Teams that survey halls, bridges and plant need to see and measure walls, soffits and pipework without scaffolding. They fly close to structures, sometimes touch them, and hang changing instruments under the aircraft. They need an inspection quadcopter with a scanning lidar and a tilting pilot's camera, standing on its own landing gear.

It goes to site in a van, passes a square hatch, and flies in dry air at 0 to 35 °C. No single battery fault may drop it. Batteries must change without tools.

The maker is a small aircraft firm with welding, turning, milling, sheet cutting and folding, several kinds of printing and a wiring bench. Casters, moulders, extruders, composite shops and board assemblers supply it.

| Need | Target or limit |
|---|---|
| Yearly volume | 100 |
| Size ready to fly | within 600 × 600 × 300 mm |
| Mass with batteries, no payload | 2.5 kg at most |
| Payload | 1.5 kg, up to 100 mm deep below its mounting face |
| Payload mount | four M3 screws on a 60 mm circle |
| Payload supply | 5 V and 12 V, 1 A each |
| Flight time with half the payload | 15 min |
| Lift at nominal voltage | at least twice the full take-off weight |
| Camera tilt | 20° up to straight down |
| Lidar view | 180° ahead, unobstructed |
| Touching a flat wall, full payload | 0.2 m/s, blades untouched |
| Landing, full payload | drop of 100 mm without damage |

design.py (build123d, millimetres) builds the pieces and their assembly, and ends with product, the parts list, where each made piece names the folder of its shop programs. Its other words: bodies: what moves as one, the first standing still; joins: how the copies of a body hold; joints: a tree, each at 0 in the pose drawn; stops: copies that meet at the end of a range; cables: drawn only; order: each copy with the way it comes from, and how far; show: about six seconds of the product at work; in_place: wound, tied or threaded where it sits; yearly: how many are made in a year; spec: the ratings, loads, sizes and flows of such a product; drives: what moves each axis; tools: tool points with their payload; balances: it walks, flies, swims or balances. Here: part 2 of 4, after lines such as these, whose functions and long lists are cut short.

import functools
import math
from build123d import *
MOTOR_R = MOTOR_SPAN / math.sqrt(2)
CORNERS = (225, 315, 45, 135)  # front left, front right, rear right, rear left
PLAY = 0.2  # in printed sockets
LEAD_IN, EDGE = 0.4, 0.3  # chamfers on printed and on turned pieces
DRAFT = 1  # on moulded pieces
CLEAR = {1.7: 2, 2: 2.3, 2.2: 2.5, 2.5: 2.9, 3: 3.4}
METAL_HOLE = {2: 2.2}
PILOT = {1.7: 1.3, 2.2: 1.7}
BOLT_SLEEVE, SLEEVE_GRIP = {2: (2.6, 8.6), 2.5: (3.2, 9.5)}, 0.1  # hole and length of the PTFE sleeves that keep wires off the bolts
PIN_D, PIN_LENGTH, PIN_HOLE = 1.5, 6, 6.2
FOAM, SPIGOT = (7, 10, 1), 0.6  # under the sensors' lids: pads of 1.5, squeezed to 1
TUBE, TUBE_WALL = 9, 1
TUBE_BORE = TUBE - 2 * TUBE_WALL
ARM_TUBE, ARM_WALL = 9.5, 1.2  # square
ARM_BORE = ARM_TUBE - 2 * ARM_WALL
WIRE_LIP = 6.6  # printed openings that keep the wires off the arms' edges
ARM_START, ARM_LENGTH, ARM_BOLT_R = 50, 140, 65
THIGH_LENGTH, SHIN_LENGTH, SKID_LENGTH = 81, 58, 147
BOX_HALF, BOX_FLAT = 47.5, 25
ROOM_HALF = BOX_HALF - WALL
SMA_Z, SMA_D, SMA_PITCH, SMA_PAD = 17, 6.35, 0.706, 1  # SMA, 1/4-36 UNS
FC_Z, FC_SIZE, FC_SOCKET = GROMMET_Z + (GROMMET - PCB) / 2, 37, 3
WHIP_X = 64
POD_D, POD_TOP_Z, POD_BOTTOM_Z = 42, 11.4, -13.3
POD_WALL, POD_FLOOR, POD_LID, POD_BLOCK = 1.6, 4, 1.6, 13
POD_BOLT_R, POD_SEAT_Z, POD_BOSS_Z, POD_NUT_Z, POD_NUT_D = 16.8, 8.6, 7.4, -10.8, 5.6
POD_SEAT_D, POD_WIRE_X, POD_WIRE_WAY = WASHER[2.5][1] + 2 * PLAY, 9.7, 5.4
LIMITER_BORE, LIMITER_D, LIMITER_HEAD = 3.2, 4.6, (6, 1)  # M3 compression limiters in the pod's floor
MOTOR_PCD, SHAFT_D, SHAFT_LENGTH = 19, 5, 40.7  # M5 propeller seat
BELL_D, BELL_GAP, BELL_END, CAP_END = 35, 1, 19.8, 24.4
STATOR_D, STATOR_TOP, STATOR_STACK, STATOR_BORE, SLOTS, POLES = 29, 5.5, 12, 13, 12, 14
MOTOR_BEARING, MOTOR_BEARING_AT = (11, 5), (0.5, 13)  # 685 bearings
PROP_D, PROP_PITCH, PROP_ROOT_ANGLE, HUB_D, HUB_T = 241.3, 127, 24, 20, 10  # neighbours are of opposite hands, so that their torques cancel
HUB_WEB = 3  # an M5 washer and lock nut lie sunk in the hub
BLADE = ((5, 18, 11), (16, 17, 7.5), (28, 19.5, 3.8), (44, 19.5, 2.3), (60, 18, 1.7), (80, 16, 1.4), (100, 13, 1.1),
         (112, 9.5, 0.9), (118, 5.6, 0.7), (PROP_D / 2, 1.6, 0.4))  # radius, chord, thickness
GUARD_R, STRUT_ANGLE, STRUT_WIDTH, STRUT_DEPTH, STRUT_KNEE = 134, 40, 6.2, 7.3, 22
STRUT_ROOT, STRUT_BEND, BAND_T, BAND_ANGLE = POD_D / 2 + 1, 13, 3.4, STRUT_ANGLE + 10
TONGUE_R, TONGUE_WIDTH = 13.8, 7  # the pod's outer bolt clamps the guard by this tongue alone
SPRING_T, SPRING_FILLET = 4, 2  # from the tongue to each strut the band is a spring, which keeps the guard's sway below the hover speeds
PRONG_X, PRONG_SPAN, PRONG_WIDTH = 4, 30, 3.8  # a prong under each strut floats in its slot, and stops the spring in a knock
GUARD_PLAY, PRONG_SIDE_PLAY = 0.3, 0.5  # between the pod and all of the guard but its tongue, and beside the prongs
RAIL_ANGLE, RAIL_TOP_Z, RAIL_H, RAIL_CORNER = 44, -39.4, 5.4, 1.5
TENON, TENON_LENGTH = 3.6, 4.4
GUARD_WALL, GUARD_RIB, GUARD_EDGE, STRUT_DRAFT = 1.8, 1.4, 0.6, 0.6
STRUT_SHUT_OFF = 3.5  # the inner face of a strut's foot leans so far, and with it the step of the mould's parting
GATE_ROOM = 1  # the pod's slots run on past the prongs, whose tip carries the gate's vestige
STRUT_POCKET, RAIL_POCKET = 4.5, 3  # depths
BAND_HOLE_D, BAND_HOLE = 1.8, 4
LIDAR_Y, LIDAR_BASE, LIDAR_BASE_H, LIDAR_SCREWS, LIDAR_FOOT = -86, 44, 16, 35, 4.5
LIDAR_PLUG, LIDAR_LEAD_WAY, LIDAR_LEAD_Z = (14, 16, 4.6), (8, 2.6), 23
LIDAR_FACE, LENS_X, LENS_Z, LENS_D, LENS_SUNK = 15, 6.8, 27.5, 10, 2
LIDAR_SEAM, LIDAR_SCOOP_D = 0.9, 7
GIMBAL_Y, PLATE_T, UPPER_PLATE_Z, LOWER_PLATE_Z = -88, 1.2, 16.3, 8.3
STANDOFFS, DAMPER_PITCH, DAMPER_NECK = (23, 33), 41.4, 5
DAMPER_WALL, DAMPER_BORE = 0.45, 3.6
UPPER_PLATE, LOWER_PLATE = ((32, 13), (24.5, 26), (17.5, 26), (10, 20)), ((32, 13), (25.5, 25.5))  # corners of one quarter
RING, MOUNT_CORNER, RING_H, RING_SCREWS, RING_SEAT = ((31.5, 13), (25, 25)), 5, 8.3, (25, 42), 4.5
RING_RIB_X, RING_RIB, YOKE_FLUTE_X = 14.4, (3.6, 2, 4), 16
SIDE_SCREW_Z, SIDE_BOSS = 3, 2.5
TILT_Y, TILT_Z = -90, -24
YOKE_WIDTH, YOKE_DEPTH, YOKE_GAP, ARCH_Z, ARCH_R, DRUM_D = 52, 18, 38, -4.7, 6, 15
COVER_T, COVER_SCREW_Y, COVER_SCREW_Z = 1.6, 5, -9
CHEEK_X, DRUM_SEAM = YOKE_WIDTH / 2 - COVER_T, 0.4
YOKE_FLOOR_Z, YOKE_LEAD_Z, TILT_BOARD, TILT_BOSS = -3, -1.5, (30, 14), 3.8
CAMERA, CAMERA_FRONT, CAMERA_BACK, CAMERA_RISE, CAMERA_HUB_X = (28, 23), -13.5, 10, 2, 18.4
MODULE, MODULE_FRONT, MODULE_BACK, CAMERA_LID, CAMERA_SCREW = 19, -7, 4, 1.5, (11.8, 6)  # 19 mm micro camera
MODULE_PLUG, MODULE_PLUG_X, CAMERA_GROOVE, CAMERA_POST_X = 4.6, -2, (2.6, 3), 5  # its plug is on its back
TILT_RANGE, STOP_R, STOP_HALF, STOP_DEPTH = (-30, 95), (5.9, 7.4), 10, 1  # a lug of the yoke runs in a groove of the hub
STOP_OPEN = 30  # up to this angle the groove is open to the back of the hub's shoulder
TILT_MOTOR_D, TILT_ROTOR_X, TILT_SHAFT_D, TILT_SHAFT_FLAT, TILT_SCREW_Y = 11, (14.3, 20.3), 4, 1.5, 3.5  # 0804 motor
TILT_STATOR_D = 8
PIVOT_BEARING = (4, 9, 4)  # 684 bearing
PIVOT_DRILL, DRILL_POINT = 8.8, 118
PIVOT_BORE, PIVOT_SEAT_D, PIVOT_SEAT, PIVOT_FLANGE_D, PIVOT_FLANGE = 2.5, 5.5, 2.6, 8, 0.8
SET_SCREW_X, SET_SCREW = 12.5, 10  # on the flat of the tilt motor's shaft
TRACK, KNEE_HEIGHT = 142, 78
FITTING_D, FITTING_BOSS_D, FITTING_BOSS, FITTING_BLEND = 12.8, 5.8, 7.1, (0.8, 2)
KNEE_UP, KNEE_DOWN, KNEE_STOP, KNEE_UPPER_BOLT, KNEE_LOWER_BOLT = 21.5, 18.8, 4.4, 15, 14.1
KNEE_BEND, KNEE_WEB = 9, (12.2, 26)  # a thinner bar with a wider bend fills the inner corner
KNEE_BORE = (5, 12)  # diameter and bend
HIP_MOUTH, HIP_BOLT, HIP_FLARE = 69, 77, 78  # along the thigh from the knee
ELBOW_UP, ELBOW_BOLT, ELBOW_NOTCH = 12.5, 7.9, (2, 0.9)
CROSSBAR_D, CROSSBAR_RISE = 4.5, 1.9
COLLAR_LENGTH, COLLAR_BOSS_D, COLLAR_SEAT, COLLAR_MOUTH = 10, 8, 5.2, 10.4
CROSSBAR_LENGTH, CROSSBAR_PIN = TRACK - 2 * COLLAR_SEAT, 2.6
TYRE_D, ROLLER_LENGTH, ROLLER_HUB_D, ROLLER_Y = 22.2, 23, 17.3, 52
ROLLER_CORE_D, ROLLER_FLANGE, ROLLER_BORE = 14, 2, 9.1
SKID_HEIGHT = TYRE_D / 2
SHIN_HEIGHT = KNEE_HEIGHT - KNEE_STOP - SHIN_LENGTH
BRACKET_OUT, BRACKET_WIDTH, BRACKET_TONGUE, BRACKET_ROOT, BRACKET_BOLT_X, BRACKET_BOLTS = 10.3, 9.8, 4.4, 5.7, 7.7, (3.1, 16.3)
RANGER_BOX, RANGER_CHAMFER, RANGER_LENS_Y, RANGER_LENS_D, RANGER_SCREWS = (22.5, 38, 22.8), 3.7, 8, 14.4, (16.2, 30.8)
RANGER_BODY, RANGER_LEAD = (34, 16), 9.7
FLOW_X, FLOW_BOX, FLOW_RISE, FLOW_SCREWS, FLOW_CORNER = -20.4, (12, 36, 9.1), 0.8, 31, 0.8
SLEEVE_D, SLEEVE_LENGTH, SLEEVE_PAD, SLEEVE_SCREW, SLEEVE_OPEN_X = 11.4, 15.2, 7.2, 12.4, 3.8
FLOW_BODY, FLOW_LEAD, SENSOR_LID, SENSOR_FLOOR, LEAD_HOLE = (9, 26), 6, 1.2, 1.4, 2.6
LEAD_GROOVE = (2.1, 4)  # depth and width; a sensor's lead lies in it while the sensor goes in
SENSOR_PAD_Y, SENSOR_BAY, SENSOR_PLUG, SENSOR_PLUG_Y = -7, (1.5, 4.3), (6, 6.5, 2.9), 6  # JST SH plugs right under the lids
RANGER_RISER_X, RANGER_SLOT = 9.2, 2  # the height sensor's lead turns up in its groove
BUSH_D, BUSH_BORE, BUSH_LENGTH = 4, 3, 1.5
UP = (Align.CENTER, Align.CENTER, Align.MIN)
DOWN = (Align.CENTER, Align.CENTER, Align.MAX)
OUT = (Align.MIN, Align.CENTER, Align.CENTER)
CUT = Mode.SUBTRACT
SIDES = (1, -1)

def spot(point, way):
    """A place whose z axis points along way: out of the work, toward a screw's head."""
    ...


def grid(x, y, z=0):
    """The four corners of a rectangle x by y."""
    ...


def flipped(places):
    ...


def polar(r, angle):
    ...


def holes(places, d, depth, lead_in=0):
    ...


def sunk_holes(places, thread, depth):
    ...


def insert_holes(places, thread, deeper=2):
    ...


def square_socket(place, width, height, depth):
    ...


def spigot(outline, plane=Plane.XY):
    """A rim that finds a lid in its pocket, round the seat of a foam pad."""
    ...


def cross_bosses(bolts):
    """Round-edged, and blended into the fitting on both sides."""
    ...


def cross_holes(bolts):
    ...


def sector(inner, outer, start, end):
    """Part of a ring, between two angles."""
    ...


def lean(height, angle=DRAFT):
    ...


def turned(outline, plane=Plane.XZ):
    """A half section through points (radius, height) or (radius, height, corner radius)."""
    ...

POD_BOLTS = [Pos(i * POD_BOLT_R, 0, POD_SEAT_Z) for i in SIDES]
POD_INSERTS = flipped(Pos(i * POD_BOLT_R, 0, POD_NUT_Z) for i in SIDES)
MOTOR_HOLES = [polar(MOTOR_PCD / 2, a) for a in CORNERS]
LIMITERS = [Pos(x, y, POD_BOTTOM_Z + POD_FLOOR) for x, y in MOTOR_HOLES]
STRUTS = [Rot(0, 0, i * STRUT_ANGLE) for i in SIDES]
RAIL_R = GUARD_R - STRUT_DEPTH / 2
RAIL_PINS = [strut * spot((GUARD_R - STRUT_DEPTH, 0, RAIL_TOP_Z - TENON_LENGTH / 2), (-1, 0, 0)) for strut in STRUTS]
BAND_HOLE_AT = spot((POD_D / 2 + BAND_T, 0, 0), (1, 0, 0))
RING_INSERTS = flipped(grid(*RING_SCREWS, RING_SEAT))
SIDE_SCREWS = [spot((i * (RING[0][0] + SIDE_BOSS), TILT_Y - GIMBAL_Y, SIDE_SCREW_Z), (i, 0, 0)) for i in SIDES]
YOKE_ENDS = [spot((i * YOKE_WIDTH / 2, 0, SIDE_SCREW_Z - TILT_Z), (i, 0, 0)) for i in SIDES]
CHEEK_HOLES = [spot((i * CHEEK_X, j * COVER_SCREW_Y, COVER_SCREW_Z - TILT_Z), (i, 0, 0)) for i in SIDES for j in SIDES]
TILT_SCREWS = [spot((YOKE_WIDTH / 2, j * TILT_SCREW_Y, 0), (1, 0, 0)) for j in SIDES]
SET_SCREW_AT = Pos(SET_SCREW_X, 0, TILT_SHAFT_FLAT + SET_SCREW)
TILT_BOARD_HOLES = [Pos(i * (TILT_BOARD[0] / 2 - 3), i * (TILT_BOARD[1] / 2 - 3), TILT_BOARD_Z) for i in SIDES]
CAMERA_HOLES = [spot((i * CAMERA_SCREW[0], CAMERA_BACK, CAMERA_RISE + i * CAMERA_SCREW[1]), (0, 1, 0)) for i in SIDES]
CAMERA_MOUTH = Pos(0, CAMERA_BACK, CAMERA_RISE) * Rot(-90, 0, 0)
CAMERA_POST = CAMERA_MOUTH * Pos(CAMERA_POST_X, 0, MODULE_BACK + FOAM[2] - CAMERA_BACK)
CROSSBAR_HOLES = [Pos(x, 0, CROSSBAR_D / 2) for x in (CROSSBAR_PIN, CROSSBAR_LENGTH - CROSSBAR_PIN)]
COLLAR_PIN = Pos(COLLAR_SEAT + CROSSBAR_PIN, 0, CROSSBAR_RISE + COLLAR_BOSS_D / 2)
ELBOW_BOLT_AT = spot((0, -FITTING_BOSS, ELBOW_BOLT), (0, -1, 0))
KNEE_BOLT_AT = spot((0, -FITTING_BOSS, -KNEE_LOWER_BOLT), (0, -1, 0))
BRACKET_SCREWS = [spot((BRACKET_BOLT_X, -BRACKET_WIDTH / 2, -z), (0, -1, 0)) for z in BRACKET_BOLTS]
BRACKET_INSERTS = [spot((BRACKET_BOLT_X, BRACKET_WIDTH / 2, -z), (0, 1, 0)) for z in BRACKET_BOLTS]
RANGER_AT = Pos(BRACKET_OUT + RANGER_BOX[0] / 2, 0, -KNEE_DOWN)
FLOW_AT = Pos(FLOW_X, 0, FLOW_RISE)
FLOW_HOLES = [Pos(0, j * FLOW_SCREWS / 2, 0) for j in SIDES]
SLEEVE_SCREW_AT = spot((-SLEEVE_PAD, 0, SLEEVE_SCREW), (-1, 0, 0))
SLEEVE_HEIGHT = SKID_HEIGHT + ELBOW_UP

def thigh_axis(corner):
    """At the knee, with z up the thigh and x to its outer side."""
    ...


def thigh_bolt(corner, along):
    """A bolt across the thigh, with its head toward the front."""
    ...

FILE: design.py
def make_antenna_jack():
    with BuildPart() as jack:
        with BuildSketch(Plane.YZ.offset(ROOM_HALF)):
            RegularPolygon(4, 6, major_radius=False)
        extrude(amount=-2)
        with Locations(spot((ROOM_HALF, 0, 0), (1, 0, 0))):
            Cylinder(SMA_D / 2, 10.5, align=UP)
            Cylinder(1.5, 7.5, align=DOWN)
    return jack.part


def make_antenna_nut():
    with BuildPart() as nut:
        with BuildSketch(Plane.YZ.offset(BOX_HALF + SMA_PAD)):
            RegularPolygon(4, 6, major_radius=False, rotation=30)
            Circle(SMA_D / 2, mode=CUT)
        extrude(amount=1.8)
    return nut.part


def make_antenna_elbow():
    with BuildPart() as elbow:
        with Locations((WHIP_X, 0, 0)):
            Box(6.8, 6.8, 6.8)
        with Locations(spot((WHIP_X - 3, 0, 0), (1, 0, 0))):
            Cylinder(3.45, 9.8, align=DOWN)
        with BuildSketch(Plane.YZ.offset(WHIP_X - 4.5)):
            RegularPolygon(3.6, 6, major_radius=False)
        extrude(amount=-6.5)
        holes([spot((WHIP_X - 12.8, 0, 0), (-1, 0, 0))], SMA_D, 4.8)
    return elbow.part


def make_whip():
    with BuildPart() as whip:
        revolve(turned([(0, 3.4), (3.6, 3.4), (3.6, 4.4), (3.3, 4.6), (3.6, 10), (4.5, 10.2), (4.3, 24, 60), (2.4, 43.8, 2.2), (0, 43.8)]))
    return whip.part


# ---------------------------------------------------------------- arms, rotors and guards
ARM_HOLES = (ARM_BOLT_R - ARM_START, MOTOR_R - POD_BOLT_R - ARM_START)
ARM_END_X = ARM_START + ARM_LENGTH - MOTOR_R


def make_arm():
    with BuildPart() as arm:
        with BuildSketch(Plane.YZ):
            Rectangle(ARM_TUBE, ARM_TUBE)
            Rectangle(ARM_BORE, ARM_BORE, mode=CUT)
        extrude(amount=ARM_LENGTH)
        holes([Pos(x, 0, ARM_TUBE / 2) for x in ARM_HOLES], BOLT_SLEEVE[2.5][0], ARM_TUBE)
    return arm.part


def make_bolt_sleeve(thread):
    """Pressed through both walls of a tube before its wires are threaded, so that the bolt never meets them."""
    d, length = BOLT_SLEEVE[thread]
    with BuildPart() as sleeve:
        Cylinder((d + SLEEVE_GRIP) / 2, length)
        Cylinder(thread / 2 + 0.05, length, mode=CUT)
    return sleeve.part


def prong_outlines(play=0, deeper=0):
    """The guard's two prongs, or with play their slots in the pod."""
    with BuildSketch() as prongs:
        with Locations(*[(PRONG_X - deeper, j * (PRONG_SPAN - PRONG_WIDTH) / 2) for j in SIDES]):
            Rectangle(POD_D, PRONG_WIDTH + 2 * play, align=(Align.MIN, Align.CENTER))
        Circle(STRUT_ROOT, mode=Mode.INTERSECT)
    return prongs.sketch


def make_pod():
    r, room_r, floor = POD_D / 2, POD_D / 2 - POD_WALL, POD_BOTTOM_Z + POD_FLOOR
    with BuildPart() as room:
        with Locations((0, 0, floor)):
            Cylinder(room_r, POD_TOP_Z - floor, align=UP)
        chamfer(room.edges().group_by(Axis.Z)[0], 1)
        with BuildSketch(Plane.XY.offset(floor)):
            with Locations((ARM_END_X + 1.4, 0)):
                Rectangle(POD_D, POD_BLOCK, align=(Align.MAX, Align.CENTER))
            with Locations((TONGUE_R - 1.2, 0)):
                Rectangle(r, POD_D, align=(Align.MIN, Align.CENTER))
            add(prong_outlines(PRONG_SIDE_PLAY + 1.2, GATE_ROOM + 1.2))
        extrude(amount=POD_BOSS_Z - floor, mode=CUT)
        with BuildSketch(Plane.XY.offset(floor)):
            Rectangle(1.4, POD_D)
        extrude(amount=POD_BOSS_Z - floor, mode=CUT)
    with BuildPart() as pod:
        revolve(turned([(0, POD_BOTTOM_Z), (r - 2.5, POD_BOTTOM_Z), (r, POD_BOTTOM_Z + 2.5), (r, POD_TOP_Z, 1.2), (0, POD_TOP_Z)]))
        add(room.part, mode=CUT)
        square_socket(Pos(-r, 0, 0) * Rot(0, -90, 0), ARM_TUBE + PLAY, ARM_TUBE + PLAY, r + ARM_END_X)
        with Locations((ARM_END_X, 0, 0)):
            Box(4, WIRE_LIP, WIRE_LIP, mode=CUT)
        # the guard's tongue lies on a land and stops squarely on the slot's end, and the bolt draws a second land down on it
        with Locations((TONGUE_R, 0, -STRUT_DEPTH / 2)):
            Box(r, TONGUE_WIDTH, STRUT_DEPTH + PLAY / 2, align=(Align.MIN, Align.CENTER, Align.MIN), mode=CUT)
        with BuildSketch():  # room for its springs and prongs
            add(prong_outlines(PRONG_SIDE_PLAY, GATE_ROOM))
            with Locations((TONGUE_R, 0)):
                Rectangle(r, PRONG_SPAN - PRONG_WIDTH, align=(Align.MIN, Align.CENTER))
                Rectangle(r, TONGUE_WIDTH, align=(Align.MIN, Align.CENTER), mode=CUT)
        extrude(amount=STRUT_DEPTH / 2 + GUARD_PLAY, both=True, mode=CUT)
        # way for the shaft's end and for the phase wires
        holes(flipped([Pos(0, 0, POD_BOTTOM_Z)]), 8.5, POD_FLOOR)
        with Locations((POD_WIRE_X, 0, floor)):
            Box(POD_WIRE_WAY, POD_WIRE_WAY, POD_FLOOR, align=DOWN, mode=CUT)
        holes(LIMITERS, LIMITER_D, POD_FLOOR)
        holes(flipped(LIMITERS), LIMITER_HEAD[0] + 0.3, POD_TOP_Z - floor)
        holes(POD_BOLTS, CLEAR[2.5], POD_SEAT_Z - POD_BOTTOM_Z)
        holes(flipped(POD_BOLTS), POD_SEAT_D, POD_TOP_Z - POD_SEAT_Z)
        insert_holes(POD_INSERTS, 2.5, 0)
        holes(flipped(POD_INSERTS), POD_NUT_D, 3)
    return pod.part


def make_motor_limiter():
    """Melted in until it is flush with the pod's underside: a motor screw clamps brass against the motor's base, and no nylon."""
    bore, r, (head, high) = LIMITER_BORE / 2, LIMITER_D / 2, LIMITER_HEAD
    with BuildPart() as limiter:
        revolve(turned([(bore, -POD_FLOOR), (r, -POD_FLOOR), (r, 0), (head / 2, 0), (head / 2, high), (bore, high)]))
    return limiter.part


def make_pod_lid():
    """Lies flush in the top of the pod."""
    r = POD_D / 2 - POD_WALL - PLAY
    with BuildPart() as lid:
        with BuildSketch(Plane.XY.offset(POD_BOSS_Z)):
            Circle(r)
        extrude(amount=POD_TOP_Z - POD_BOSS_Z)
        with BuildSketch(Plane.XY.offset(POD_BOSS_Z)):
            Circle(r - 1.2)
            with GridLocations(2 * POD_BOLT_R, 0, 2, 1):
                Circle(POD_SEAT_D / 2 + 1.2, mode=CUT)
        extrude(amount=POD_TOP_Z - POD_LID - POD_BOSS_Z, mode=CUT)
        with BuildSketch(Plane.XY.offset(POD_SEAT_Z)):  # seats of the bolts' washers
            with GridLocations(2 * POD_BOLT_R + 4, 0, 2, 1):
                SlotCenterToCenter(4, POD_SEAT_D)
        extrude(amount=POD_TOP_Z - POD_SEAT_Z, mode=CUT)
        holes(POD_BOLTS, CLEAR[2.5], POD_SEAT_Z - POD_BOSS_Z)
    return lid.part


def strut_underside(off=0):
    """Along a strut from the pod to its foot, as (radius, height, corner radius); off lies that far inside it."""
    under, inner_r = off - STRUT_DEPTH / 2, GUARD_R - STRUT_DEPTH + off
    shift = (STRUT_DEPTH - off) * math.tan(math.radians(22.5))
    knee_z, bend = STRUT_DEPTH / 2 - STRUT_KNEE - shift, STRUT_BEND - STRUT_DEPTH + off
    knee_r = inner_r - lean(knee_z - RAIL_TOP_Z, STRUT_SHUT_OFF)
    return [(STRUT_ROOT, under), (GUARD_R - STRUT_KNEE - shift, under, bend), (knee_r, knee_z, bend), (inner_r, RAIL_TOP_Z)]


def guard_fork_moulding():
    """Moulded in glass-filled PBT, over five times as stiff as printed nylon, also in damp air; the mould opens upward."""
    top, first_pocket, pitch, pocket_width = STRUT_DEPTH / 2, STRUT_ROOT + 3, 15.8, STRUT_WIDTH - 2 * GUARD_WALL
    knee_z, underside, band_r = top - STRUT_KNEE, strut_underside(), POD_D / 2 + BAND_T
    with BuildPart() as strut:
        extrude(turned([(STRUT_ROOT, top), (GUARD_R - STRUT_KNEE, top, STRUT_BEND), (GUARD_R - lean(knee_z - RAIL_TOP_Z), knee_z, STRUT_BEND),
                        (GUARD_R, RAIL_TOP_Z), *reversed(underside)]), amount=STRUT_WIDTH, both=True)
        with BuildSketch(Plane.YZ):  # the flanks' draft
            with Locations((0, RAIL_TOP_Z - 1)):
                Trapezoid(STRUT_WIDTH + 2 * lean(1 - RAIL_TOP_Z, STRUT_DRAFT), top - RAIL_TOP_Z + 2, 90 - STRUT_DRAFT, align=(Align.CENTER, Align.MIN))
        extrude(amount=GUARD_R + 1, mode=Mode.INTERSECT)
        flanks = [e for f in strut.faces() if abs(f.normal_at().Y) > 0.9 for e in f.edges()]
        chamfer([e for e in flanks if e.center().X > STRUT_ROOT + 1 and e.center().Z > RAIL_TOP_Z + 1], GUARD_EDGE)
        # ribbed pockets in the underside, and in the slope
        with BuildSketch(Plane.XY.offset(-top)):
            with Locations(*[(first_pocket + k * pitch, 0) for k in range(5)]):
                Rectangle(pitch - GUARD_RIB, pocket_width, align=(Align.MIN, Align.CENTER))
        extrude(amount=STRUT_POCKET, taper=DRAFT, mode=CUT)
        with BuildPart(mode=CUT):
            start, end, wider = first_pocket + 5 * pitch, RAIL_R - TENON / 2, lean(-RAIL_TOP_Z, STRUT_DRAFT)
            extrude(turned([*strut_underside(STRUT_POCKET), (STRUT_ROOT, RAIL_TOP_Z)]), amount=STRUT_WIDTH, both=True)
            for plane, middle, width in ((Plane.XZ, (start - wider + end) / 2, end - start + wider), (Plane.YZ, 0, pocket_width + wider)):
                with BuildSketch(plane):
                    with Locations((middle, RAIL_TOP_Z)):
                        Trapezoid(width, top - RAIL_TOP_Z, 90 - STRUT_DRAFT, align=(Align.CENTER, Align.MIN))
                extrude(amount=GUARD_R, both=True, mode=Mode.INTERSECT)
        with BuildSketch(Plane.XY.offset(RAIL_TOP_Z)):
            with Locations((RAIL_R, 0)):
                Rectangle(TENON, TENON)
        extrude(amount=-TENON_LENGTH, taper=DRAFT)
    with BuildPart() as fork:
        with BuildSketch(Plane.XY.offset(-top)) as root:
            add(sector(POD_D / 2 + GUARD_PLAY, band_r, -BAND_ANGLE, BAND_ANGLE))
            add(sector(band_r - SPRING_T, band_r, -STRUT_ANGLE, STRUT_ANGLE))
            add(prong_outlines())
            with Locations((TONGUE_R, 0)):
                Rectangle(STRUT_ROOT - TONGUE_R, TONGUE_WIDTH, align=(Align.MIN, Align.CENTER))
            fillet([v for v in root.vertices() if math.isclose(math.hypot(v.X, v.Y), band_r - SPRING_T, abs_tol=0.01)], SPRING_FILLET)
        extrude(amount=STRUT_DEPTH)
        draft(fork.faces() - fork.faces().filter_by(Axis.Z), Plane.XY.offset(-top), DRAFT)
        tips = [f for f in fork.faces() if f.normal_at().X < -0.99]
        chamfer([e for f in tips for e in f.edges()], LEAD_IN)
        with Locations(*STRUTS):
            add(strut.part)
        holes(POD_BOLTS[:1], CLEAR[2.5], POD_D)
    return fork.part


def make_guard_fork():
    with BuildPart() as fork:
        add(guard_fork_moulding())
        holes([BAND_HOLE_AT], BAND_HOLE_D, BAND_HOLE)
        holes(RAIL_PINS, PIN_D, STRUT_DEPTH)
    return fork.part


def guard_rail_moulding():
    """Moulded like the fork, pockets downward."""
    pockets, pitch, foot = 9, 8.2, Plane.XY.offset(RAIL_TOP_Z - RAIL_H)
    half = pitch / 2 - math.degrees(GUARD_RIB / RAIL_R) / 2
    with BuildPart() as rail:
        with BuildSketch(foot) as outline:
            add(sector(GUARD_R - STRUT_DEPTH, GUARD_R, -RAIL_ANGLE, RAIL_ANGLE))
            fillet(outline.vertices().sort_by(Axis.X)[:4], RAIL_CORNER)
        extrude(amount=RAIL_H, taper=DRAFT)
        chamfer(rail.edges().group_by(Axis.Z)[-1] + rail.edges().group_by(Axis.Z)[0], LEAD_IN)
        with BuildSketch(foot):
            with PolarLocations(0, pockets, -pitch * (pockets // 2), pitch * pockets):
                add(sector(GUARD_R - STRUT_DEPTH + GUARD_WALL, GUARD_R - GUARD_WALL, -half, half))
        extrude(amount=RAIL_POCKET, taper=DRAFT, mode=CUT)
        with BuildSketch(Plane.XY.offset(RAIL_TOP_Z)):
            with Locations(*[strut * Pos(RAIL_R, 0) for strut in STRUTS]):
                Rectangle(TENON + PLAY / 2, TENON + PLAY / 2)
        extrude(amount=-RAIL_H, taper=DRAFT, mode=CUT)
        chamfer([e for wire in rail.faces().sort_by(Axis.Z)[-1].inner_wires() for e in wire.edges()], EDGE)
    return rail.part


def make_guard_rail():
    with BuildPart() as rail:
        add(guard_rail_moulding())
        holes(RAIL_PINS, PIN_D, PIN_HOLE)
    return rail.part


# The motor hangs from its mounting face at z = 0.
MOTOR_TUBE = MOTOR_BEARING_AT[1] + MOTOR_BEARING[1]


def make_motor_base():
    with BuildPart() as base:
        with BuildSketch():
            for a in CORNERS[:2]:
                SlotCenterToCenter(MOTOR_PCD, 6, rotation=a)
            Circle(8)
            with Locations((10, 0)):  # boot of the phase wires
                Rectangle(10, 7.5)
        extrude(amount=-3.5)
        Cylinder(STATOR_BORE / 2, MOTOR_TUBE, align=DOWN)
        holes([Pos()], MOTOR_BEARING[0] - 2, MOTOR_TUBE)
        holes([Pos(), Pos(0, 0, -MOTOR_BEARING_AT[1])], MOTOR_BEARING[0], MOTOR_BEARING[1] + MOTOR_BEARING_AT[0])
        holes([Pos(x, y) for x, y in MOTOR_HOLES], 3, 3.5)
    return base.part


TOOTH, STATOR_YOKE_R = 2.2, 8


def make_motor_stator():
    with BuildPart() as stator:
        with BuildSketch(Plane.XY.offset(-STATOR_TOP)):
            Circle(STATOR_D / 2)
            Circle(STATOR_D / 2 - 1, mode=CUT)
            with PolarLocations(STATOR_D / 2, SLOTS, 180 / SLOTS):
                Rectangle(4, 1.4, mode=CUT)
            Circle(STATOR_YOKE_R)
            with PolarLocations(10.8, SLOTS):
                Rectangle(6.4, TOOTH)
            Circle(STATOR_BORE / 2, mode=CUT)
        extrude(amount=-STATOR_STACK)
    return stator.part


def make_motor_winding():
    with BuildPart() as coil:
        with BuildSketch(Plane.YZ.offset(STATOR_YOKE_R + 0.4)):
            with Locations((0, -STATOR_TOP - STATOR_STACK / 2)):
                RectangleRounded(TOOTH + 2, STATOR_STACK + 3, 1.5)
                Rectangle(TOOTH, STATOR_STACK, mode=CUT)
        extrude(amount=4.8)
    with BuildPart() as winding:
        with PolarLocations(0, SLOTS):
            add(coil.part)
        with BuildSketch(Plane.XY.offset(0.3 - STATOR_TOP)):  # wires from coil to coil
            Circle(STATOR_YOKE_R + 1.5)
            Circle(STATOR_YOKE_R, mode=CUT)
        extrude(amount=0.8)
    return winding.part


def make_motor_bearing():
    d, width = MOTOR_BEARING
    with BuildPart() as bearing:
        Cylinder(d / 2, width, align=DOWN)
        holes([Pos()], SHAFT_D + 0.04, width)
        with BuildSketch(Plane.XY, Plane.XY.offset(-width)):  # shields
            Circle(d / 2 - 0.8)
            Circle(SHAFT_D / 2 + 0.9, mode=CUT)
        extrude(amount=0.3, both=True, mode=CUT)
    return bearing.part


def make_motor_can():
    with BuildPart() as can:
        with BuildSketch(Plane.XY.offset(-BELL_GAP)):
            Circle(BELL_D / 2)
            Circle(BELL_D / 2 - 1, mode=CUT)
        extrude(amount=BELL_GAP - BELL_END)
    return can.part


def make_motor_magnets():
    with BuildPart() as magnets:
        with BuildSketch(Plane.XY.offset(-STATOR_TOP)):
            Circle(BELL_D / 2 - 1)
            Circle(STATOR_D / 2 + 0.3, mode=CUT)
            with PolarLocations(STATOR_D / 2, POLES):
                Rectangle(3.4, 1.4, mode=CUT)
        extrude(amount=-STATOR_STACK)
    return magnets.part

def make_motor_cap():
    r = BELL_D / 2
    with BuildPart() as cap:
        revolve(turned([(SHAFT_D / 2, -CAP_END), (8, -CAP_END), (r - 2.5, -BELL_END - 2.8), (r, -BELL_END - 0.9), (r, -BELL_END), (r - 1, -BELL_END),
                        (r - 1, 1 - BELL_END), (r - 1.8, 1 - BELL_END), (r - 1.8, -BELL_END - 0.8), (7, 2.2 - CAP_END), (3.4, 2.2 - CAP_END),
                        (3.4, -MOTOR_TUBE - 0.1), (SHAFT_D / 2, -MOTOR_TUBE - 0.1)]))
        with BuildSketch(Plane.XY.offset(-CAP_END)):  # cooling windows between six spokes
            with PolarLocations(11.8, 6):
                Trapezoid(10, 6, 60, rotation=90)
            with PolarLocations(13.4, 6, 30):  # and a hole in each spoke
                Circle(1.1)
        extrude(amount=CAP_END - BELL_END, mode=CUT)
    return cap.part


def make_motor_shaft():
    with BuildPart() as shaft:
        Cylinder(SHAFT_D / 2, SHAFT_LENGTH, align=DOWN)
        chamfer(shaft.edges().group_by(Axis.Z)[0], LEAD_IN)
        with Locations((0, 0, 0.1 - MOTOR_BEARING_AT[0])):  # end screw that keeps the bell on
            Cylinder(3.4, 2, align=UP)
    return shaft.part


def blade_section(r, chord, thick):
    angle = min(math.degrees(math.atan(PROP_PITCH / (2 * math.pi * r))), PROP_ROOT_ANGLE)
    foil = ((0.5, 0), (0.4, 0.4), (0.15, 0.6), (-0.2, 0.42), (-0.5, 0), (-0.2, -0.22), (0.15, -0.4), (0.4, -0.32))
    with BuildSketch(Plane.YZ.offset(r).rotated((angle, 0, 0))) as section:
        with BuildLine():
            Spline(*[(u * chord, v * thick) for u, v in foil], periodic=True, tangent_scalars=None)
        make_face()
    return section.sketch


@functools.cache
def make_propeller_ccw():
    with BuildPart() as blade:
        loft([blade_section(*row) for row in BLADE])
        Box(2 * PROP_D, PROP_D, HUB_T, mode=Mode.INTERSECT)  # its root is as high as the hub, and blends into it
    with BuildPart() as propeller:
        Cylinder(HUB_D / 2, HUB_T)
        with PolarLocations(0, 3):
            add(blade.part)
        holes([Pos(0, 0, HUB_T / 2)], SHAFT_D + 0.1, HUB_T)
        holes(flipped([Pos(0, 0, -HUB_T / 2)]), 12.5, HUB_T - HUB_WEB)
    return propeller.part


def make_propeller_cw():
    with BuildPart() as propeller:
        add(make_propeller_ccw())
        mirror(about=Plane.XZ, mode=Mode.REPLACE)
    return propeller.part


# ---------------------------------------------------------------- lidar and camera gimbal
def make_lidar_base():
    neck, flare = 20.8, 13
    with BuildPart() as base:
        with BuildSketch():
            RectangleRounded(LIDAR_BASE, LIDAR_BASE, 3)
        with BuildSketch(Plane.XY.offset(LIDAR_BASE_H)):
            RectangleRounded(2 * neck - 0.6, 2 * neck - 0.6, 3)
        loft()
        revolve(turned([(31, 0.5), (neck, flare - 2, 6), (neck, LIDAR_BASE_H + 1), (35, LIDAR_BASE_H + 1), (35, 0.5)]), mode=CUT)
        Box(*LIDAR_PLUG, align=DOWN)
        feet = grid(LIDAR_SCREWS, LIDAR_SCREWS, LIDAR_FOOT)
        holes(feet, CLEAR[2], LIDAR_FOOT)
        holes(flipped(feet), LIDAR_SCOOP_D, LIDAR_BASE_H)
        holes([Pos(0, 0, LIDAR_BASE_H)], 12.1, 8)
    return base.part


LENSES = [spot((i * LENS_X, LENS_SUNK - LIDAR_FACE, LENS_Z), (0, -1, 0)) for i in SIDES]


def make_lidar_head():
    foot = LIDAR_BASE_H + LIDAR_SEAM
    with BuildPart() as head:
        revolve(turned([(0, LIDAR_BASE_H - 7.9), (6, LIDAR_BASE_H - 7.9), (6, foot), (20.6, foot), (20.6, foot + 1), (19.3, foot + 4.5, 8), (19, 36.8, 1.5),
                        (7, 40.6, 25), (0, 40.6)]))
        extrude(turned([(-LIDAR_FACE, 42), (-25, 42), (-25, foot + 1), (-20.5, foot + 1), (-LIDAR_FACE, foot + 4, 3)], Plane.YZ),
                amount=LIDAR_BASE / 2, both=True, mode=CUT)
        with Locations(*LENSES):
            Cone(LENS_D / 2 + 0.3, LENS_D / 2 + 1.5, LENS_SUNK, align=UP, mode=CUT)
        holes(flipped(p * Pos(0, 0, LENS_SUNK) for p in LENSES), LENS_D + 3, LIDAR_FACE)  # the rims run on through the chin
    return head.part


def make_lidar_lens():
    with BuildPart() as lens:
        revolve(turned([(0, 0), (LENS_D / 2, 0), (LENS_D / 2, 0.3), (2, 1.3, 8), (0, 1.3)]))
    return lens.part


def mount_outline(quarter):
    with BuildSketch() as outline:
        half = [*quarter, *[(-x, y) for x, y in reversed(quarter)]]
        Polygon(*half, *[(-x, -y) for x, y in half], align=None)
        fillet(outline.vertices(), MOUNT_CORNER)
    return outline.sketch


def make_upper_plate():
    with BuildPart() as plate:
        with BuildSketch():
            add(mount_outline(UPPER_PLATE))
            Circle(7, mode=CUT)
            with GridLocations(DAMPER_PITCH, DAMPER_PITCH, 2, 2):
                Circle(DAMPER_NECK / 2, mode=CUT)
            with GridLocations(*STANDOFFS, 2, 2):
                Circle(CLEAR[2.2] / 2, mode=CUT)
        extrude(amount=PLATE_T)
    return plate.part


def make_lower_plate():
    with BuildPart() as plate:
        with BuildSketch():
            add(mount_outline(LOWER_PLATE))
            SlotOverall(28, 16, mode=CUT)
            with GridLocations(DAMPER_PITCH, DAMPER_PITCH, 2, 2):
                Circle(DAMPER_NECK / 2, mode=CUT)
        extrude(amount=PLATE_T)
        holes(grid(*RING_SCREWS, PLATE_T), METAL_HOLE[2], PLATE_T)
    return plate.part


def make_damper():
    """Hollow, with thin shoulders: on four of them the gimbal bounces at about 24 Hz, far below the rotors' 100 to 220."""
    gap, neck, r, t, bore = UPPER_PLATE_Z - LOWER_PLATE_Z, DAMPER_NECK / 2, 3.9, DAMPER_WALL, DAMPER_BORE / 2
    with BuildPart() as damper:
        revolve(turned([(bore, -2.2), (r - 0.1, -2.2, 0.6), (r - 0.1, 0), (neck, 0), (neck, PLATE_T), (r, PLATE_T, 0.8), (r, gap, 0.8), (neck, gap),
                        (neck, gap + PLATE_T), (r, gap + PLATE_T), (r, gap + PLATE_T + 1.6, 0.3), (bore, gap + PLATE_T + 1.6),
                        (bore, gap - t), (r - t, gap - t, 0.8 - t), (r - t, PLATE_T + t, 0.8 - t), (bore, PLATE_T + t)]))
    return damper.part


def make_gimbal_ring():
    with BuildPart() as ring:
        extrude(mount_outline(RING), amount=RING_H)
        chamfer(ring.edges().group_by(Axis.Z)[0], 0.6)
        with Locations(*SIDE_SCREWS):
            Cylinder(2.2, SIDE_BOSS + 1, align=DOWN)
        with BuildSketch(Plane.XY.offset(0.6)):  # ribs beside the dampers
            with GridLocations(2 * RING_RIB_X, 2 * RING[1][1], 2, 2):
                RectangleRounded(*RING_RIB[:2], 0.8)
        extrude(amount=RING_RIB[2])
        with BuildSketch(Plane.XY.offset(RING_H)):  # room for the dampers' heads
            with GridLocations(DAMPER_PITCH + 6, DAMPER_PITCH + 6, 2, 2):
                RectangleRounded(15, 15, 4.5)
        extrude(amount=-3.2, mode=CUT)
        square_socket(Pos(0, TILT_Y - GIMBAL_Y, 0) * Rot(180, 0, 0), YOKE_WIDTH + PLAY, YOKE_DEPTH + PLAY, RING_H)
        with BuildSketch(Plane.XY.offset(RING_H)):  # pockets that lighten it
            with Locations((0, 15.5)):
                RectangleRounded(16, 14, 2)
            with Locations((0, -17.7)):
                RectangleRounded(16, 10, 2)
        extrude(amount=1.5 - RING_H, mode=CUT)
        holes(RING_INSERTS, CLEAR[2], RING_H)
        insert_holes(RING_INSERTS, 2, 0)
        holes(flipped(RING_INSERTS), 4.6, RING_SEAT)
        holes(SIDE_SCREWS, CLEAR[2], 10)
    return ring.part


def cheek_outline(top):
    """Across the tilt axis: from the beam down to the drum."""
    with BuildSketch() as cheek:
        half = YOKE_DEPTH / 2
        Polygon((half, top), (-half, top), (-half, 12), (-DRUM_D / 2 + 0.5, 2), (DRUM_D / 2 - 0.5, 2), (half, 12), align=None)
        Circle(DRUM_D / 2)
    return cheek.sketch


RING_Z = LOWER_PLATE_Z - RING_H


def make_yoke():
    head, top, lead = RING_Z - TILT_Z, LOWER_PLATE_Z - TILT_Z, YOKE_LEAD_Z - TILT_Z
    with BuildPart() as yoke:
        extrude(Plane.YZ * cheek_outline(head), amount=CHEEK_X, both=True)
        with Locations((0, 0, head)):
            Box(YOKE_WIDTH, YOKE_DEPTH, top - head, align=UP)
        chamfer(yoke.edges().group_by(Axis.Z)[-1], LEAD_IN)
        with BuildSketch(Plane.XZ):
            with Locations((0, ARCH_Z - TILT_Z)):
                RectangleRounded(YOKE_GAP, 40, ARCH_R, align=(Align.CENTER, Align.MAX))
        extrude(amount=YOKE_DEPTH, both=True, mode=CUT)
        with Locations(*grid(2 * YOKE_FLUTE_X, YOKE_DEPTH + 1.6, head)):  # flutes in the beam
            Cylinder(1.3, -ARCH_Z - 0.7, align=DOWN, mode=CUT)
        # lug that stops the tilt
        extrude(Plane.YZ.offset(-YOKE_GAP / 2) * sector(*STOP_R, 90 - STOP_HALF, 90 + STOP_HALF), amount=YOKE_GAP / 2 - CAMERA_HUB_X + STOP_DEPTH, dir=(1, 0, 0))
        # room for the driver board, the motor, the pivot and their leads
        with Locations((0, 0, top)):
            Box(YOKE_GAP + 2, TILT_BOARD[1] + 1, LOWER_PLATE_Z - YOKE_FLOOR_Z, align=DOWN, mode=CUT)
        with Locations(*TILT_BOARD_HOLES):
            Cylinder(2.2, TILT_BOSS, align=DOWN)
        holes(TILT_BOARD_HOLES, PILOT[1.7], 4.6)
        holes([Pos(SET_SCREW_X, 0, head)], 3, head)  # way for the key
        holes([spot((CHEEK_X, 0, 0), (1, 0, 0))], TILT_MOTOR_D + 1, CHEEK_X)
        holes([spot((-CHEEK_X, 0, 0), (-1, 0, 0))], PIVOT_FLANGE_D + 1, CHEEK_X - CAMERA_HUB_X - PIVOT_SEAT)
        holes([spot((-CHEEK_X, 0, 0), (-1, 0, 0))], PIVOT_SEAT_D + PLAY, CHEEK_X)
        for i in SIDES:
            with Locations((i * CHEEK_X, 0, 0)):
                Box(5, 3, lead + 1, align=UP, mode=CUT)
            with Locations((i * CHEEK_X, 0, lead - 0.5)):
                Box(12, 3, 3, mode=CUT)
        insert_holes(YOKE_ENDS, 2)
        insert_holes(CHEEK_HOLES, 2, 1.7)
    return yoke.part


def cheek_cover(side):
    with BuildPart() as cover:
        extrude(Plane.YZ.offset(side * CHEEK_X) * cheek_outline(RING_Z - TILT_Z - PLAY), amount=COVER_T, dir=(side, 0, 0))
        outside = cover.faces().sort_by(Axis.X)[-1 if side > 0 else 0]
        chamfer(outside.edges().sort_by(Axis.Z)[:-1], 0.7)
        with BuildSketch(Plane.YZ.offset(side * YOKE_WIDTH / 2)):  # seam round the drum's end
            Circle(DRUM_D / 2 + 0.2)
            Circle(DRUM_D / 2 - 0.9, mode=CUT)
        extrude(amount=DRUM_SEAM, both=True, mode=CUT)
        sunk_holes([p * Pos(0, 0, COVER_T) for p in CHEEK_HOLES if p.position.X * side > 0], 2, COVER_T)
    return cover.part


def make_motor_cover():
    with BuildPart() as cover:
        add(cheek_cover(1))
        sunk_holes(TILT_SCREWS, 2, COVER_T)
    return cover.part


def make_pivot_cover():
    with BuildPart() as cover:
        add(cheek_cover(-1))
        with Locations(*[(-CHEEK_X, j * 3.1, 0) for j in SIDES]):  # posts that keep the pivot in
            Box(CHEEK_X - CAMERA_HUB_X - PIVOT_SEAT - PIVOT_FLANGE, 1.6, 3.4, align=OUT)
        holes([spot((-YOKE_WIDTH / 2, 0, -3.2), (-1, 0, 0))], 1.5, COVER_T)  # drain
    return cover.part


def make_camera_housing():
    front = Plane.XZ.offset(-CAMERA_FRONT)
    with BuildPart() as housing:
        with BuildSketch(front):
            with Locations((0, CAMERA_RISE)):
                RectangleRounded(*CAMERA, 3.5)
        extrude(amount=CAMERA_FRONT - CAMERA_BACK)
        fillet(housing.faces().sort_by(Axis.Y)[0].edges(), 2)
        with BuildSketch(Plane.YZ):  # hubs and their shoulders
            Circle(DRUM_D / 2)
            with Locations((2, 4)):
                RectangleRounded(12, 16, 4)
        extrude(amount=CAMERA_HUB_X, both=True)
        holes([spot((0, CAMERA_FRONT, CAMERA_RISE), (0, -1, 0))], 9.2, 10, 0.6)
        # seats of module, motor and bearing
        square_socket(CAMERA_MOUTH, MODULE + 2 * PLAY, MODULE + 2 * PLAY, CAMERA_BACK - MODULE_FRONT)
        holes([spot((0, MODULE_FRONT, CAMERA_RISE), (0, 1, 0))], 12.6, 5)
        holes([spot((CAMERA_HUB_X, 0, 0), (1, 0, 0))], TILT_MOTOR_D + 2 * PLAY, CAMERA_HUB_X - TILT_ROTOR_X[0])
        extrude(flatted_shaft(PLAY / 2), amount=-TILT_ROTOR_X[0], mode=CUT)
        holes([SET_SCREW_AT], CLEAR[2], SET_SCREW)
        insert_holes([SET_SCREW_AT], 2, 0)
        holes(flipped([SET_SCREW_AT]), 3.3, 3)
        pivot = [spot((-CAMERA_HUB_X, 0, 0), (-1, 0, 0))]
        holes(pivot, PIVOT_BEARING[1], PIVOT_BEARING[2], 0.3)  # reamed
        with Locations(pivot[0] * Pos(0, 0, -PIVOT_BEARING[2])):  # the drill's point relieves the inner ring
            Cone(0, PIVOT_DRILL / 2, PIVOT_DRILL / 2 / math.tan(math.radians(DRILL_POINT / 2)), align=DOWN, mode=CUT)
        holes(pivot, CAMERA_GROOVE[1], CAMERA_HUB_X)
        # groove for the lead, from the mouth to the pivot
        with Locations((-MODULE / 2, CAMERA_BACK, 0)):
            Box(CAMERA_GROOVE[0] + PLAY, CAMERA_BACK, CAMERA_GROOVE[1], align=(Align.MAX, Align.MAX, Align.CENTER), mode=CUT)
        # groove for the yoke's lug, with its way in from above
        with BuildSketch(Plane.YZ.offset(-CAMERA_HUB_X)):
            start, end = 90 - STOP_HALF - TILT_RANGE[1], 90 + STOP_HALF - TILT_RANGE[0]
            add(sector(STOP_R[0] - 0.3, STOP_R[1] + 0.4, start, end))
            add(sector(STOP_R[0], CAMERA_BACK, start, STOP_OPEN))
            with Locations((0, STOP_R[0])):
                Rectangle(3.2, DRUM_D, align=(Align.CENTER, Align.MIN))
        extrude(amount=STOP_DEPTH + PLAY, mode=CUT)
        holes(CAMERA_HOLES, PILOT[1.7], 5)
    return housing.part


def flatted_shaft(play=0):
    with BuildSketch(Plane.YZ.offset(TILT_ROTOR_X[0])) as shaft:
        Circle(TILT_SHAFT_D / 2 + play)
        with Locations((0, TILT_SHAFT_FLAT + play)):
            Rectangle(TILT_SHAFT_D, TILT_SHAFT_D, align=(Align.CENTER, Align.MIN), mode=CUT)
    return shaft.sketch


def make_foam_pad():
    with BuildPart() as pad:
        Box(*FOAM, align=DOWN)
    return pad.part


def make_camera_lid():
    with BuildPart() as lid:
        with BuildSketch(Plane.XZ.offset(-CAMERA_BACK)):
            with Locations((0, CAMERA_RISE)):
                RectangleRounded(*CAMERA, 3.5)
        extrude(amount=-CAMERA_LID)
        # a spigot finds the pocket, and a post presses the module's back beside its plug
        with Locations(CAMERA_MOUTH):
            Box(MODULE, MODULE, SPIGOT, align=DOWN)
        with Locations(CAMERA_POST):
            Box(*FOAM[:2], CAMERA_BACK - MODULE_BACK - FOAM[2], align=UP)
        holes([p * Pos(0, 0, CAMERA_LID) for p in CAMERA_HOLES], CLEAR[1.7], CAMERA_LID)
    return lid.part


def make_camera():
    with BuildPart() as camera:
        Box(MODULE, MODULE, MODULE_BACK - MODULE_FRONT, align=DOWN)
        with Locations((MODULE_PLUG_X, -CAMERA_RISE, MODULE_FRONT - MODULE_BACK)):  # keyed socket and plug
            Box(MODULE_PLUG, MODULE_PLUG + 2, MODULE_PLUG - 1, align=DOWN)
        revolve(turned([(0, 0), (6, 0), (6, 4.6), (4.4, 4.6), (4.4, 5.6), (2, 6.7, 5), (0, 6.7)]), Axis.Z)  # M12 lens
    return camera.part


def make_tilt_stator():
    with BuildPart() as stator:
        with Locations(spot((CHEEK_X, 0, 0), (1, 0, 0))):
            Cylinder(TILT_MOTOR_D / 2, CHEEK_X - TILT_ROTOR_X[1] - 0.3, align=DOWN)
            Cylinder(TILT_STATOR_D / 2, CHEEK_X - TILT_ROTOR_X[0] - 1.1, align=DOWN)
        holes(TILT_SCREWS, 2, COVER_T + 3.2)
    return stator.part


def make_tilt_rotor():
    with BuildPart() as rotor:
        with Locations(spot((TILT_ROTOR_X[1], 0, 0), (1, 0, 0))):
            Cylinder(TILT_MOTOR_D / 2, TILT_ROTOR_X[1] - TILT_ROTOR_X[0], align=DOWN)
            Cylinder(TILT_STATOR_D / 2 + 0.05, TILT_ROTOR_X[1] - TILT_ROTOR_X[0] - 1, align=DOWN, mode=CUT)
        extrude(flatted_shaft(), amount=-4)
    return rotor.part


def make_tilt_driver():
    with BuildPart() as driver:
        Box(*TILT_BOARD, 1, align=UP)
        with Locations((-6, 1, 1), (6, -2, 1)):
            Box(5, 5, 1, align=UP)
        with Locations((0, 3, 1)):
            Box(6, 4, FC_SOCKET, align=UP)
        holes([Pos(p.position.X, p.position.Y, 1) for p in TILT_BOARD_HOLES], CLEAR[1.7], 1)
    return driver.part


PIVOT_JOURNAL_D = PIVOT_BEARING[0] - 0.03
PIVOT_LENGTH = PIVOT_BEARING[2] + PIVOT_SEAT + PIVOT_FLANGE


def make_pivot():
    """A hollow pin that is also the bush for the camera's lead."""
    r, shoulder, edge = PIVOT_JOURNAL_D / 2, PIVOT_FLANGE + PIVOT_SEAT, EDGE
    with BuildPart() as pivot:
        revolve(turned([(PIVOT_BORE / 2, 0), (PIVOT_FLANGE_D / 2, 0), (PIVOT_FLANGE_D / 2, PIVOT_FLANGE), (PIVOT_SEAT_D / 2, PIVOT_FLANGE),
                        (PIVOT_SEAT_D / 2, shoulder - edge), (PIVOT_SEAT_D / 2 - edge, shoulder), (r, shoulder), (r, PIVOT_LENGTH - edge),
                        (r - edge, PIVOT_LENGTH), (PIVOT_BORE / 2, PIVOT_LENGTH)]))
    return pivot.part


def bearing_ring(inside, outside):
    with BuildPart() as ring:
        Cylinder(outside / 2, PIVOT_BEARING[2], align=UP)
        Cylinder(inside / 2, PIVOT_BEARING[2], align=UP, mode=CUT)
    return ring.part


def make_bearing_inner():
    return bearing_ring(PIVOT_BEARING[0], 5.6)


def make_bearing_outer():
    return bearing_ring(5.9, PIVOT_BEARING[1])


# ---------------------------------------------------------------- landing gear
THIGH_HOLES = (KNEE_UPPER_BOLT - KNEE_STOP, HIP_BOLT - KNEE_STOP)
SHIN_HOLES = (SKID_HEIGHT + ELBOW_BOLT - SHIN_HEIGHT, KNEE_HEIGHT - KNEE_LOWER_BOLT - SHIN_HEIGHT)
SHIN_LEADS = (SLEEVE_HEIGHT + FLOW_LEAD - SHIN_HEIGHT, KNEE_HEIGHT - RANGER_LEAD - SHIN_HEIGHT)
SHIN_PIN = SLEEVE_HEIGHT + SLEEVE_SCREW - SHIN_HEIGHT
LEAD_BUSHES = [spot((i * math.sqrt(TUBE**2 - BUSH_D**2) / 2, 0, z), (i, 0, 0)) for i, z in zip((-1, 1), SHIN_LEADS)]
BARE, SLEEVED = METAL_HOLE[2], BOLT_SLEEVE[2][0]
THIGH_BORES = [(z, SLEEVED) for z in THIGH_HOLES]
REAR_SHIN_BORES, FRONT_SHIN_BORES = ([(SHIN_HOLES[0], BARE), (SHIN_HOLES[1], d)] for d in (BARE, SLEEVED))


def round_tube(length, bores=()):
    with BuildPart() as tube:
        with BuildSketch():
            Circle(TUBE / 2)
            Circle(TUBE_BORE / 2, mode=CUT)
        extrude(amount=length)
        for z, d in bores:
            holes([spot((0, -TUBE / 2, z), (0, -1, 0))], d, TUBE)
    return tube.part


def make_thigh():
    return round_tube(THIGH_LENGTH, THIGH_BORES)


def make_skid():
    return round_tube(SKID_LENGTH)


def make_crossbar():
    with BuildPart() as bar:
        with BuildSketch(Plane.YZ):
            Circle(CROSSBAR_D / 2)
        extrude(amount=CROSSBAR_LENGTH)
        holes(CROSSBAR_HOLES, PIN_D, CROSSBAR_D)
    return bar.part


def make_collar():
    """Goes round a skid and seats one end of the crossbar, which is glued and pinned."""
    mouth = spot((COLLAR_MOUTH, 0, CROSSBAR_RISE), (1, 0, 0))
    with BuildPart() as collar:
        Cylinder(FITTING_D / 2, COLLAR_LENGTH, rotation=(90, 0, 0))
        with Locations(mouth):
            Cylinder(COLLAR_BOSS_D / 2, COLLAR_MOUTH, align=DOWN)
        holes([spot((0, j * COLLAR_LENGTH / 2, 0), (0, j, 0)) for j in SIDES], TUBE + PLAY, COLLAR_LENGTH / 2, LEAD_IN)
        holes([mouth], CROSSBAR_D + PLAY, COLLAR_MOUTH - COLLAR_SEAT, LEAD_IN)
        holes([COLLAR_PIN], PIN_D, COLLAR_BOSS_D)
    return collar.part


def make_rear_shin():
    return round_tube(SHIN_LENGTH, REAR_SHIN_BORES)


def make_flow_shin():
    with BuildPart() as shin:
        add(round_tube(SHIN_LENGTH, FRONT_SHIN_BORES))
        holes([spot((-TUBE / 2, 0, SHIN_LEADS[0]), (-1, 0, 0))], BUSH_D, TUBE / 2)
        holes([spot((-TUBE / 2, 0, SHIN_PIN), (-1, 0, 0))], BARE, TUBE / 2)
    return shin.part


def make_ranger_shin():
    with BuildPart() as shin:
        add(round_tube(SHIN_LENGTH, FRONT_SHIN_BORES))
        holes([spot((TUBE / 2, 0, SHIN_LEADS[1]), (1, 0, 0))], BUSH_D, TUBE / 2)
    return shin.part


def make_lead_bush():
    """Lines the hole by which a sensor's lead enters its shin."""
    with BuildPart() as bush:
        Cylinder(BUSH_D / 2, BUSH_LENGTH, align=DOWN)
        holes([Pos()], BUSH_BORE, BUSH_LENGTH)
    return bush.part


def bent(corner, d, bend):
    """A round bar that follows the leg through the knee."""
    with BuildPart() as bar:
        with BuildLine() as path:
            FilletPolyline((0, 0, -KNEE_DOWN), (0, 0, 0), (thigh_axis(corner) * Pos(0, 0, KNEE_UP)).position, radius=bend)
        with BuildSketch(Plane.XY.offset(-KNEE_DOWN)):
            Circle(d / 2)
        sweep(path=path.line)
    return bar.part


def knee(corner, bracket=False):
    bolts = [thigh_bolt(corner, KNEE_UPPER_BOLT), KNEE_BOLT_AT]
    with BuildPart() as web:
        add(bent(corner, *KNEE_WEB))
        split(bisect_by=Plane((0, 0, 0), z_dir=(*polar(-1, corner), 0)))
    with BuildPart() as fitting:
        add(bent(corner, FITTING_D, KNEE_BEND))
        fillet([e for end in fitting.faces().filter_by(GeomType.PLANE) for e in end.edges()], PLAY)
        cross_bosses(bolts)
        if bracket:
            with Locations((0, 0, -KNEE_DOWN / 2 - PLAY / 2)):
                Box(BRACKET_OUT, BRACKET_WIDTH, KNEE_DOWN - PLAY, align=OUT)
            with Locations((BRACKET_ROOT - PLAY, 0, -KNEE_DOWN / 2)):
                Box(BRACKET_OUT, BRACKET_TONGUE + PLAY, KNEE_DOWN, align=OUT, mode=CUT)
            holes(BRACKET_SCREWS, CLEAR[2], BRACKET_WIDTH)
            insert_holes(BRACKET_INSERTS, 2, 0.5)
            holes([spot((BRACKET_OUT, 0, -RANGER_LEAD), (1, 0, 0))], LEAD_HOLE, BRACKET_OUT)
        add(web.part)
        add(bent(corner, *KNEE_BORE), mode=CUT)
        holes(flipped([Pos(0, 0, -KNEE_DOWN)]), TUBE + PLAY, KNEE_DOWN - KNEE_STOP, LEAD_IN)
        holes([thigh_axis(corner) * Pos(0, 0, KNEE_UP)], TUBE + PLAY, KNEE_UP - KNEE_STOP, LEAD_IN)
        cross_holes(bolts)
    return fitting.part


def make_knee():
    return knee(CORNERS[0])


def make_mirrored_knee():
    return knee(CORNERS[3])


def make_sensor_knee():
    return knee(CORNERS[1], bracket=True)


def make_elbow():
    r, mouth = FITTING_D / 2, spot((0, FITTING_BOSS, 0), (0, 1, 0))
    with BuildPart() as elbow:
        revolve(turned([(0, -r), (r, -r, r - 0.1), (r, ELBOW_UP, LEAD_IN), (0, ELBOW_UP)]))
        with Locations(mouth):
            Cylinder(r - 0.3, FITTING_BOSS, align=DOWN)
        cross_bosses([ELBOW_BOLT_AT])
        holes([Pos(0, 0, ELBOW_UP)], TUBE + PLAY, ELBOW_UP + SKID_HEIGHT - SHIN_HEIGHT, LEAD_IN)
        holes([Pos(0, 0, ELBOW_UP)], TUBE_BORE, ELBOW_UP)
        holes([mouth], TUBE + PLAY, FITTING_BOSS + (SKID_LENGTH - TRACK) / 2, LEAD_IN)
        with Locations((0, 0, ELBOW_UP)):
            Box(ELBOW_NOTCH[0], FITTING_D + 1, ELBOW_NOTCH[1], align=DOWN, mode=CUT)
        cross_holes([ELBOW_BOLT_AT])
    return elbow.part


def make_roller_hub():
    half, r, edge = ROLLER_LENGTH / 2, ROLLER_HUB_D / 2, EDGE
    end = [(ROLLER_BORE / 2, half - edge), (ROLLER_BORE / 2 + edge, half), (r - edge, half), (r, half - edge), (r, half - ROLLER_FLANGE), (ROLLER_CORE_D / 2, half - ROLLER_FLANGE)]
    with BuildPart() as hub:
        revolve(turned(end + [(x, -z) for x, z in reversed(end)]))
    return hub.part


def make_tyre():
    half, r, groove = ROLLER_LENGTH / 2, TYRE_D / 2, ROLLER_LENGTH / 6
    end = [(ROLLER_CORE_D / 2, half - ROLLER_FLANGE), (ROLLER_HUB_D / 2, half - ROLLER_FLANGE), (ROLLER_HUB_D / 2, half), (r, half, 1.4),
           (r, groove + 0.9, 0.8), (r - 1, groove + 0.4), (r - 1, groove - 0.4), (r, groove - 0.9, 0.8)]
    with BuildPart() as tyre:
        revolve(turned(end + [(p[0], -p[1], *p[2:]) for p in reversed(end)]))
    return tyre.part


def ranger_outline():
    with BuildSketch() as outline:
        Rectangle(*RANGER_BOX[:2])
        chamfer(outline.vertices(), RANGER_CHAMFER)
    return outline.sketch


def make_ranger_box():
    to_knee = RANGER_AT.inverse()
    with BuildPart() as box:
        extrude(ranger_outline(), amount=RANGER_BOX[2])
        with Locations(to_knee * Pos(BRACKET_ROOT, 0, -KNEE_DOWN / 2 - PLAY / 2)):
            Box(BRACKET_OUT - BRACKET_ROOT, BRACKET_TONGUE, KNEE_DOWN - PLAY, align=OUT)
        with BuildSketch(Plane.XY.offset(SENSOR_FLOOR)):
            SlotOverall(*[size + 2 * PLAY for size in RANGER_BODY], rotation=90)
        extrude(amount=RANGER_BOX[2], mode=CUT)
        holes([Pos(0, j * RANGER_LENS_Y, SENSOR_FLOOR) for j in SIDES], RANGER_LENS_D + 2 * PLAY, SENSOR_FLOOR)
        holes([to_knee * p for p in BRACKET_SCREWS], CLEAR[2], BRACKET_WIDTH)
        with BuildSketch(Plane.YZ.offset(to_knee.position.X + BRACKET_ROOT)):
            with Locations((0, KNEE_DOWN - RANGER_LEAD + RANGER_SLOT / 2)):
                SlotCenterToCenter(RANGER_SLOT, LEAD_HOLE, rotation=90)
        extrude(amount=BRACKET_OUT, mode=CUT)
        with Locations((-RANGER_BODY[1] / 2, 0, KNEE_DOWN - RANGER_LEAD - LEAD_GROOVE[1] / 2)):
            Box(LEAD_GROOVE[0] + PLAY, LEAD_GROOVE[1], RANGER_BOX[2], align=(Align.MAX, Align.CENTER, Align.MIN), mode=CUT)
        holes(grid(*RANGER_SCREWS, RANGER_BOX[2]), PILOT[1.7], 5.5)
    return box.part


def make_ranger_lid():
    with BuildSketch() as pocket:
        SlotOverall(*RANGER_BODY, rotation=90)
    with BuildPart() as lid:
        extrude(ranger_outline(), amount=SENSOR_LID)
        chamfer(lid.edges().group_by(Axis.Z)[-1], LEAD_IN)
        spigot(pocket.sketch)
        holes(grid(*RANGER_SCREWS, SENSOR_LID), CLEAR[1.7], SENSOR_LID)
    return lid.part


def sensor_plug(box):
    """Where a sensor's lead leaves its plug."""
    return Pos(0, SENSOR_PLUG_Y, box[2] - FOAM[2] - SENSOR_BAY[1] + SENSOR_PLUG[2] / 2)


def plug_bay(box):
    """The step in a sensor's top, with its socket and plug."""
    with Locations((0, -SENSOR_BAY[0], box[2] - FOAM[2])):
        Box(*box[:2], SENSOR_BAY[1], align=(Align.CENTER, Align.MIN, Align.MAX), mode=CUT)
    with Locations(sensor_plug(box)):
        Box(*SENSOR_PLUG, align=(Align.CENTER, Align.MIN, Align.CENTER))


def make_height_sensor():
    with BuildPart() as sensor:
        with BuildSketch(Plane.XY.offset(SENSOR_FLOOR)):
            SlotOverall(*RANGER_BODY, rotation=90)
        extrude(amount=RANGER_BOX[2] - SENSOR_FLOOR - FOAM[2])
        lenses = flipped(Pos(0, j * RANGER_LENS_Y, -1.2) for j in SIDES)
        with Locations(*lenses):
            Cylinder(RANGER_LENS_D / 2, 4, align=DOWN)
        holes(lenses, RANGER_LENS_D - 3, 0.8)
        plug_bay(RANGER_BOX)
        with Locations(Pos(-RANGER_BODY[1] / 2, 0, RANGER_BOX[2] - FOAM[2] - SENSOR_BAY[1]) * Rot(0, 45, 0)):  # the lead's way out of the step
            Box(RANGER_SLOT, 2 * SENSOR_BAY[0], RANGER_SLOT, mode=CUT)
    return sensor.part

def make_flow_bracket():
    with BuildPart() as bracket:
        Cylinder(SLEEVE_D / 2, SLEEVE_LENGTH, align=UP)
        with Locations((-SLEEVE_PAD, 0, SLEEVE_LENGTH / 2)):
            Box(SLEEVE_PAD, 5.6, SLEEVE_LENGTH, align=OUT)
        with Locations((FLOW_X, 0, FLOW_LEAD + 0.6)):
            Box(-FLOW_X, 7, 6.2, align=OUT)
        with BuildSketch(Plane(FLOW_AT)):
            RectangleRounded(*FLOW_BOX[:2], FLOW_CORNER)
        extrude(amount=FLOW_BOX[2])
        with Locations(FLOW_AT * Pos(0, 0, SENSOR_FLOOR)):
            Box(*[size + 2 * PLAY for size in FLOW_BODY], FLOW_BOX[2], align=UP, mode=CUT)
            Box(6.4, 18.4, SENSOR_FLOOR, align=DOWN, mode=CUT)
        holes([Pos(0, 0, SLEEVE_LENGTH)], TUBE + PLAY, SLEEVE_LENGTH, 0.3)
        split(bisect_by=Plane.YZ.offset(SLEEVE_OPEN_X), keep=Keep.BOTTOM)
        holes([spot((0, 0, FLOW_LEAD), (1, 0, 0))], LEAD_HOLE, -FLOW_X)
        with Locations((FLOW_X + FLOW_BODY[0] / 2, 0, FLOW_LEAD - LEAD_GROOVE[1] / 2)):
            Box(LEAD_GROOVE[0] + PLAY, LEAD_GROOVE[1], FLOW_BOX[2], align=(Align.MIN, Align.CENTER, Align.MIN), mode=CUT)
        holes([SLEEVE_SCREW_AT], CLEAR[2], SLEEVE_PAD)
        insert_holes([SLEEVE_SCREW_AT], 2, 0.5)
        holes([FLOW_AT * p * Pos(0, 0, FLOW_BOX[2]) for p in FLOW_HOLES], PILOT[1.7], 5.5)
    return bracket.part
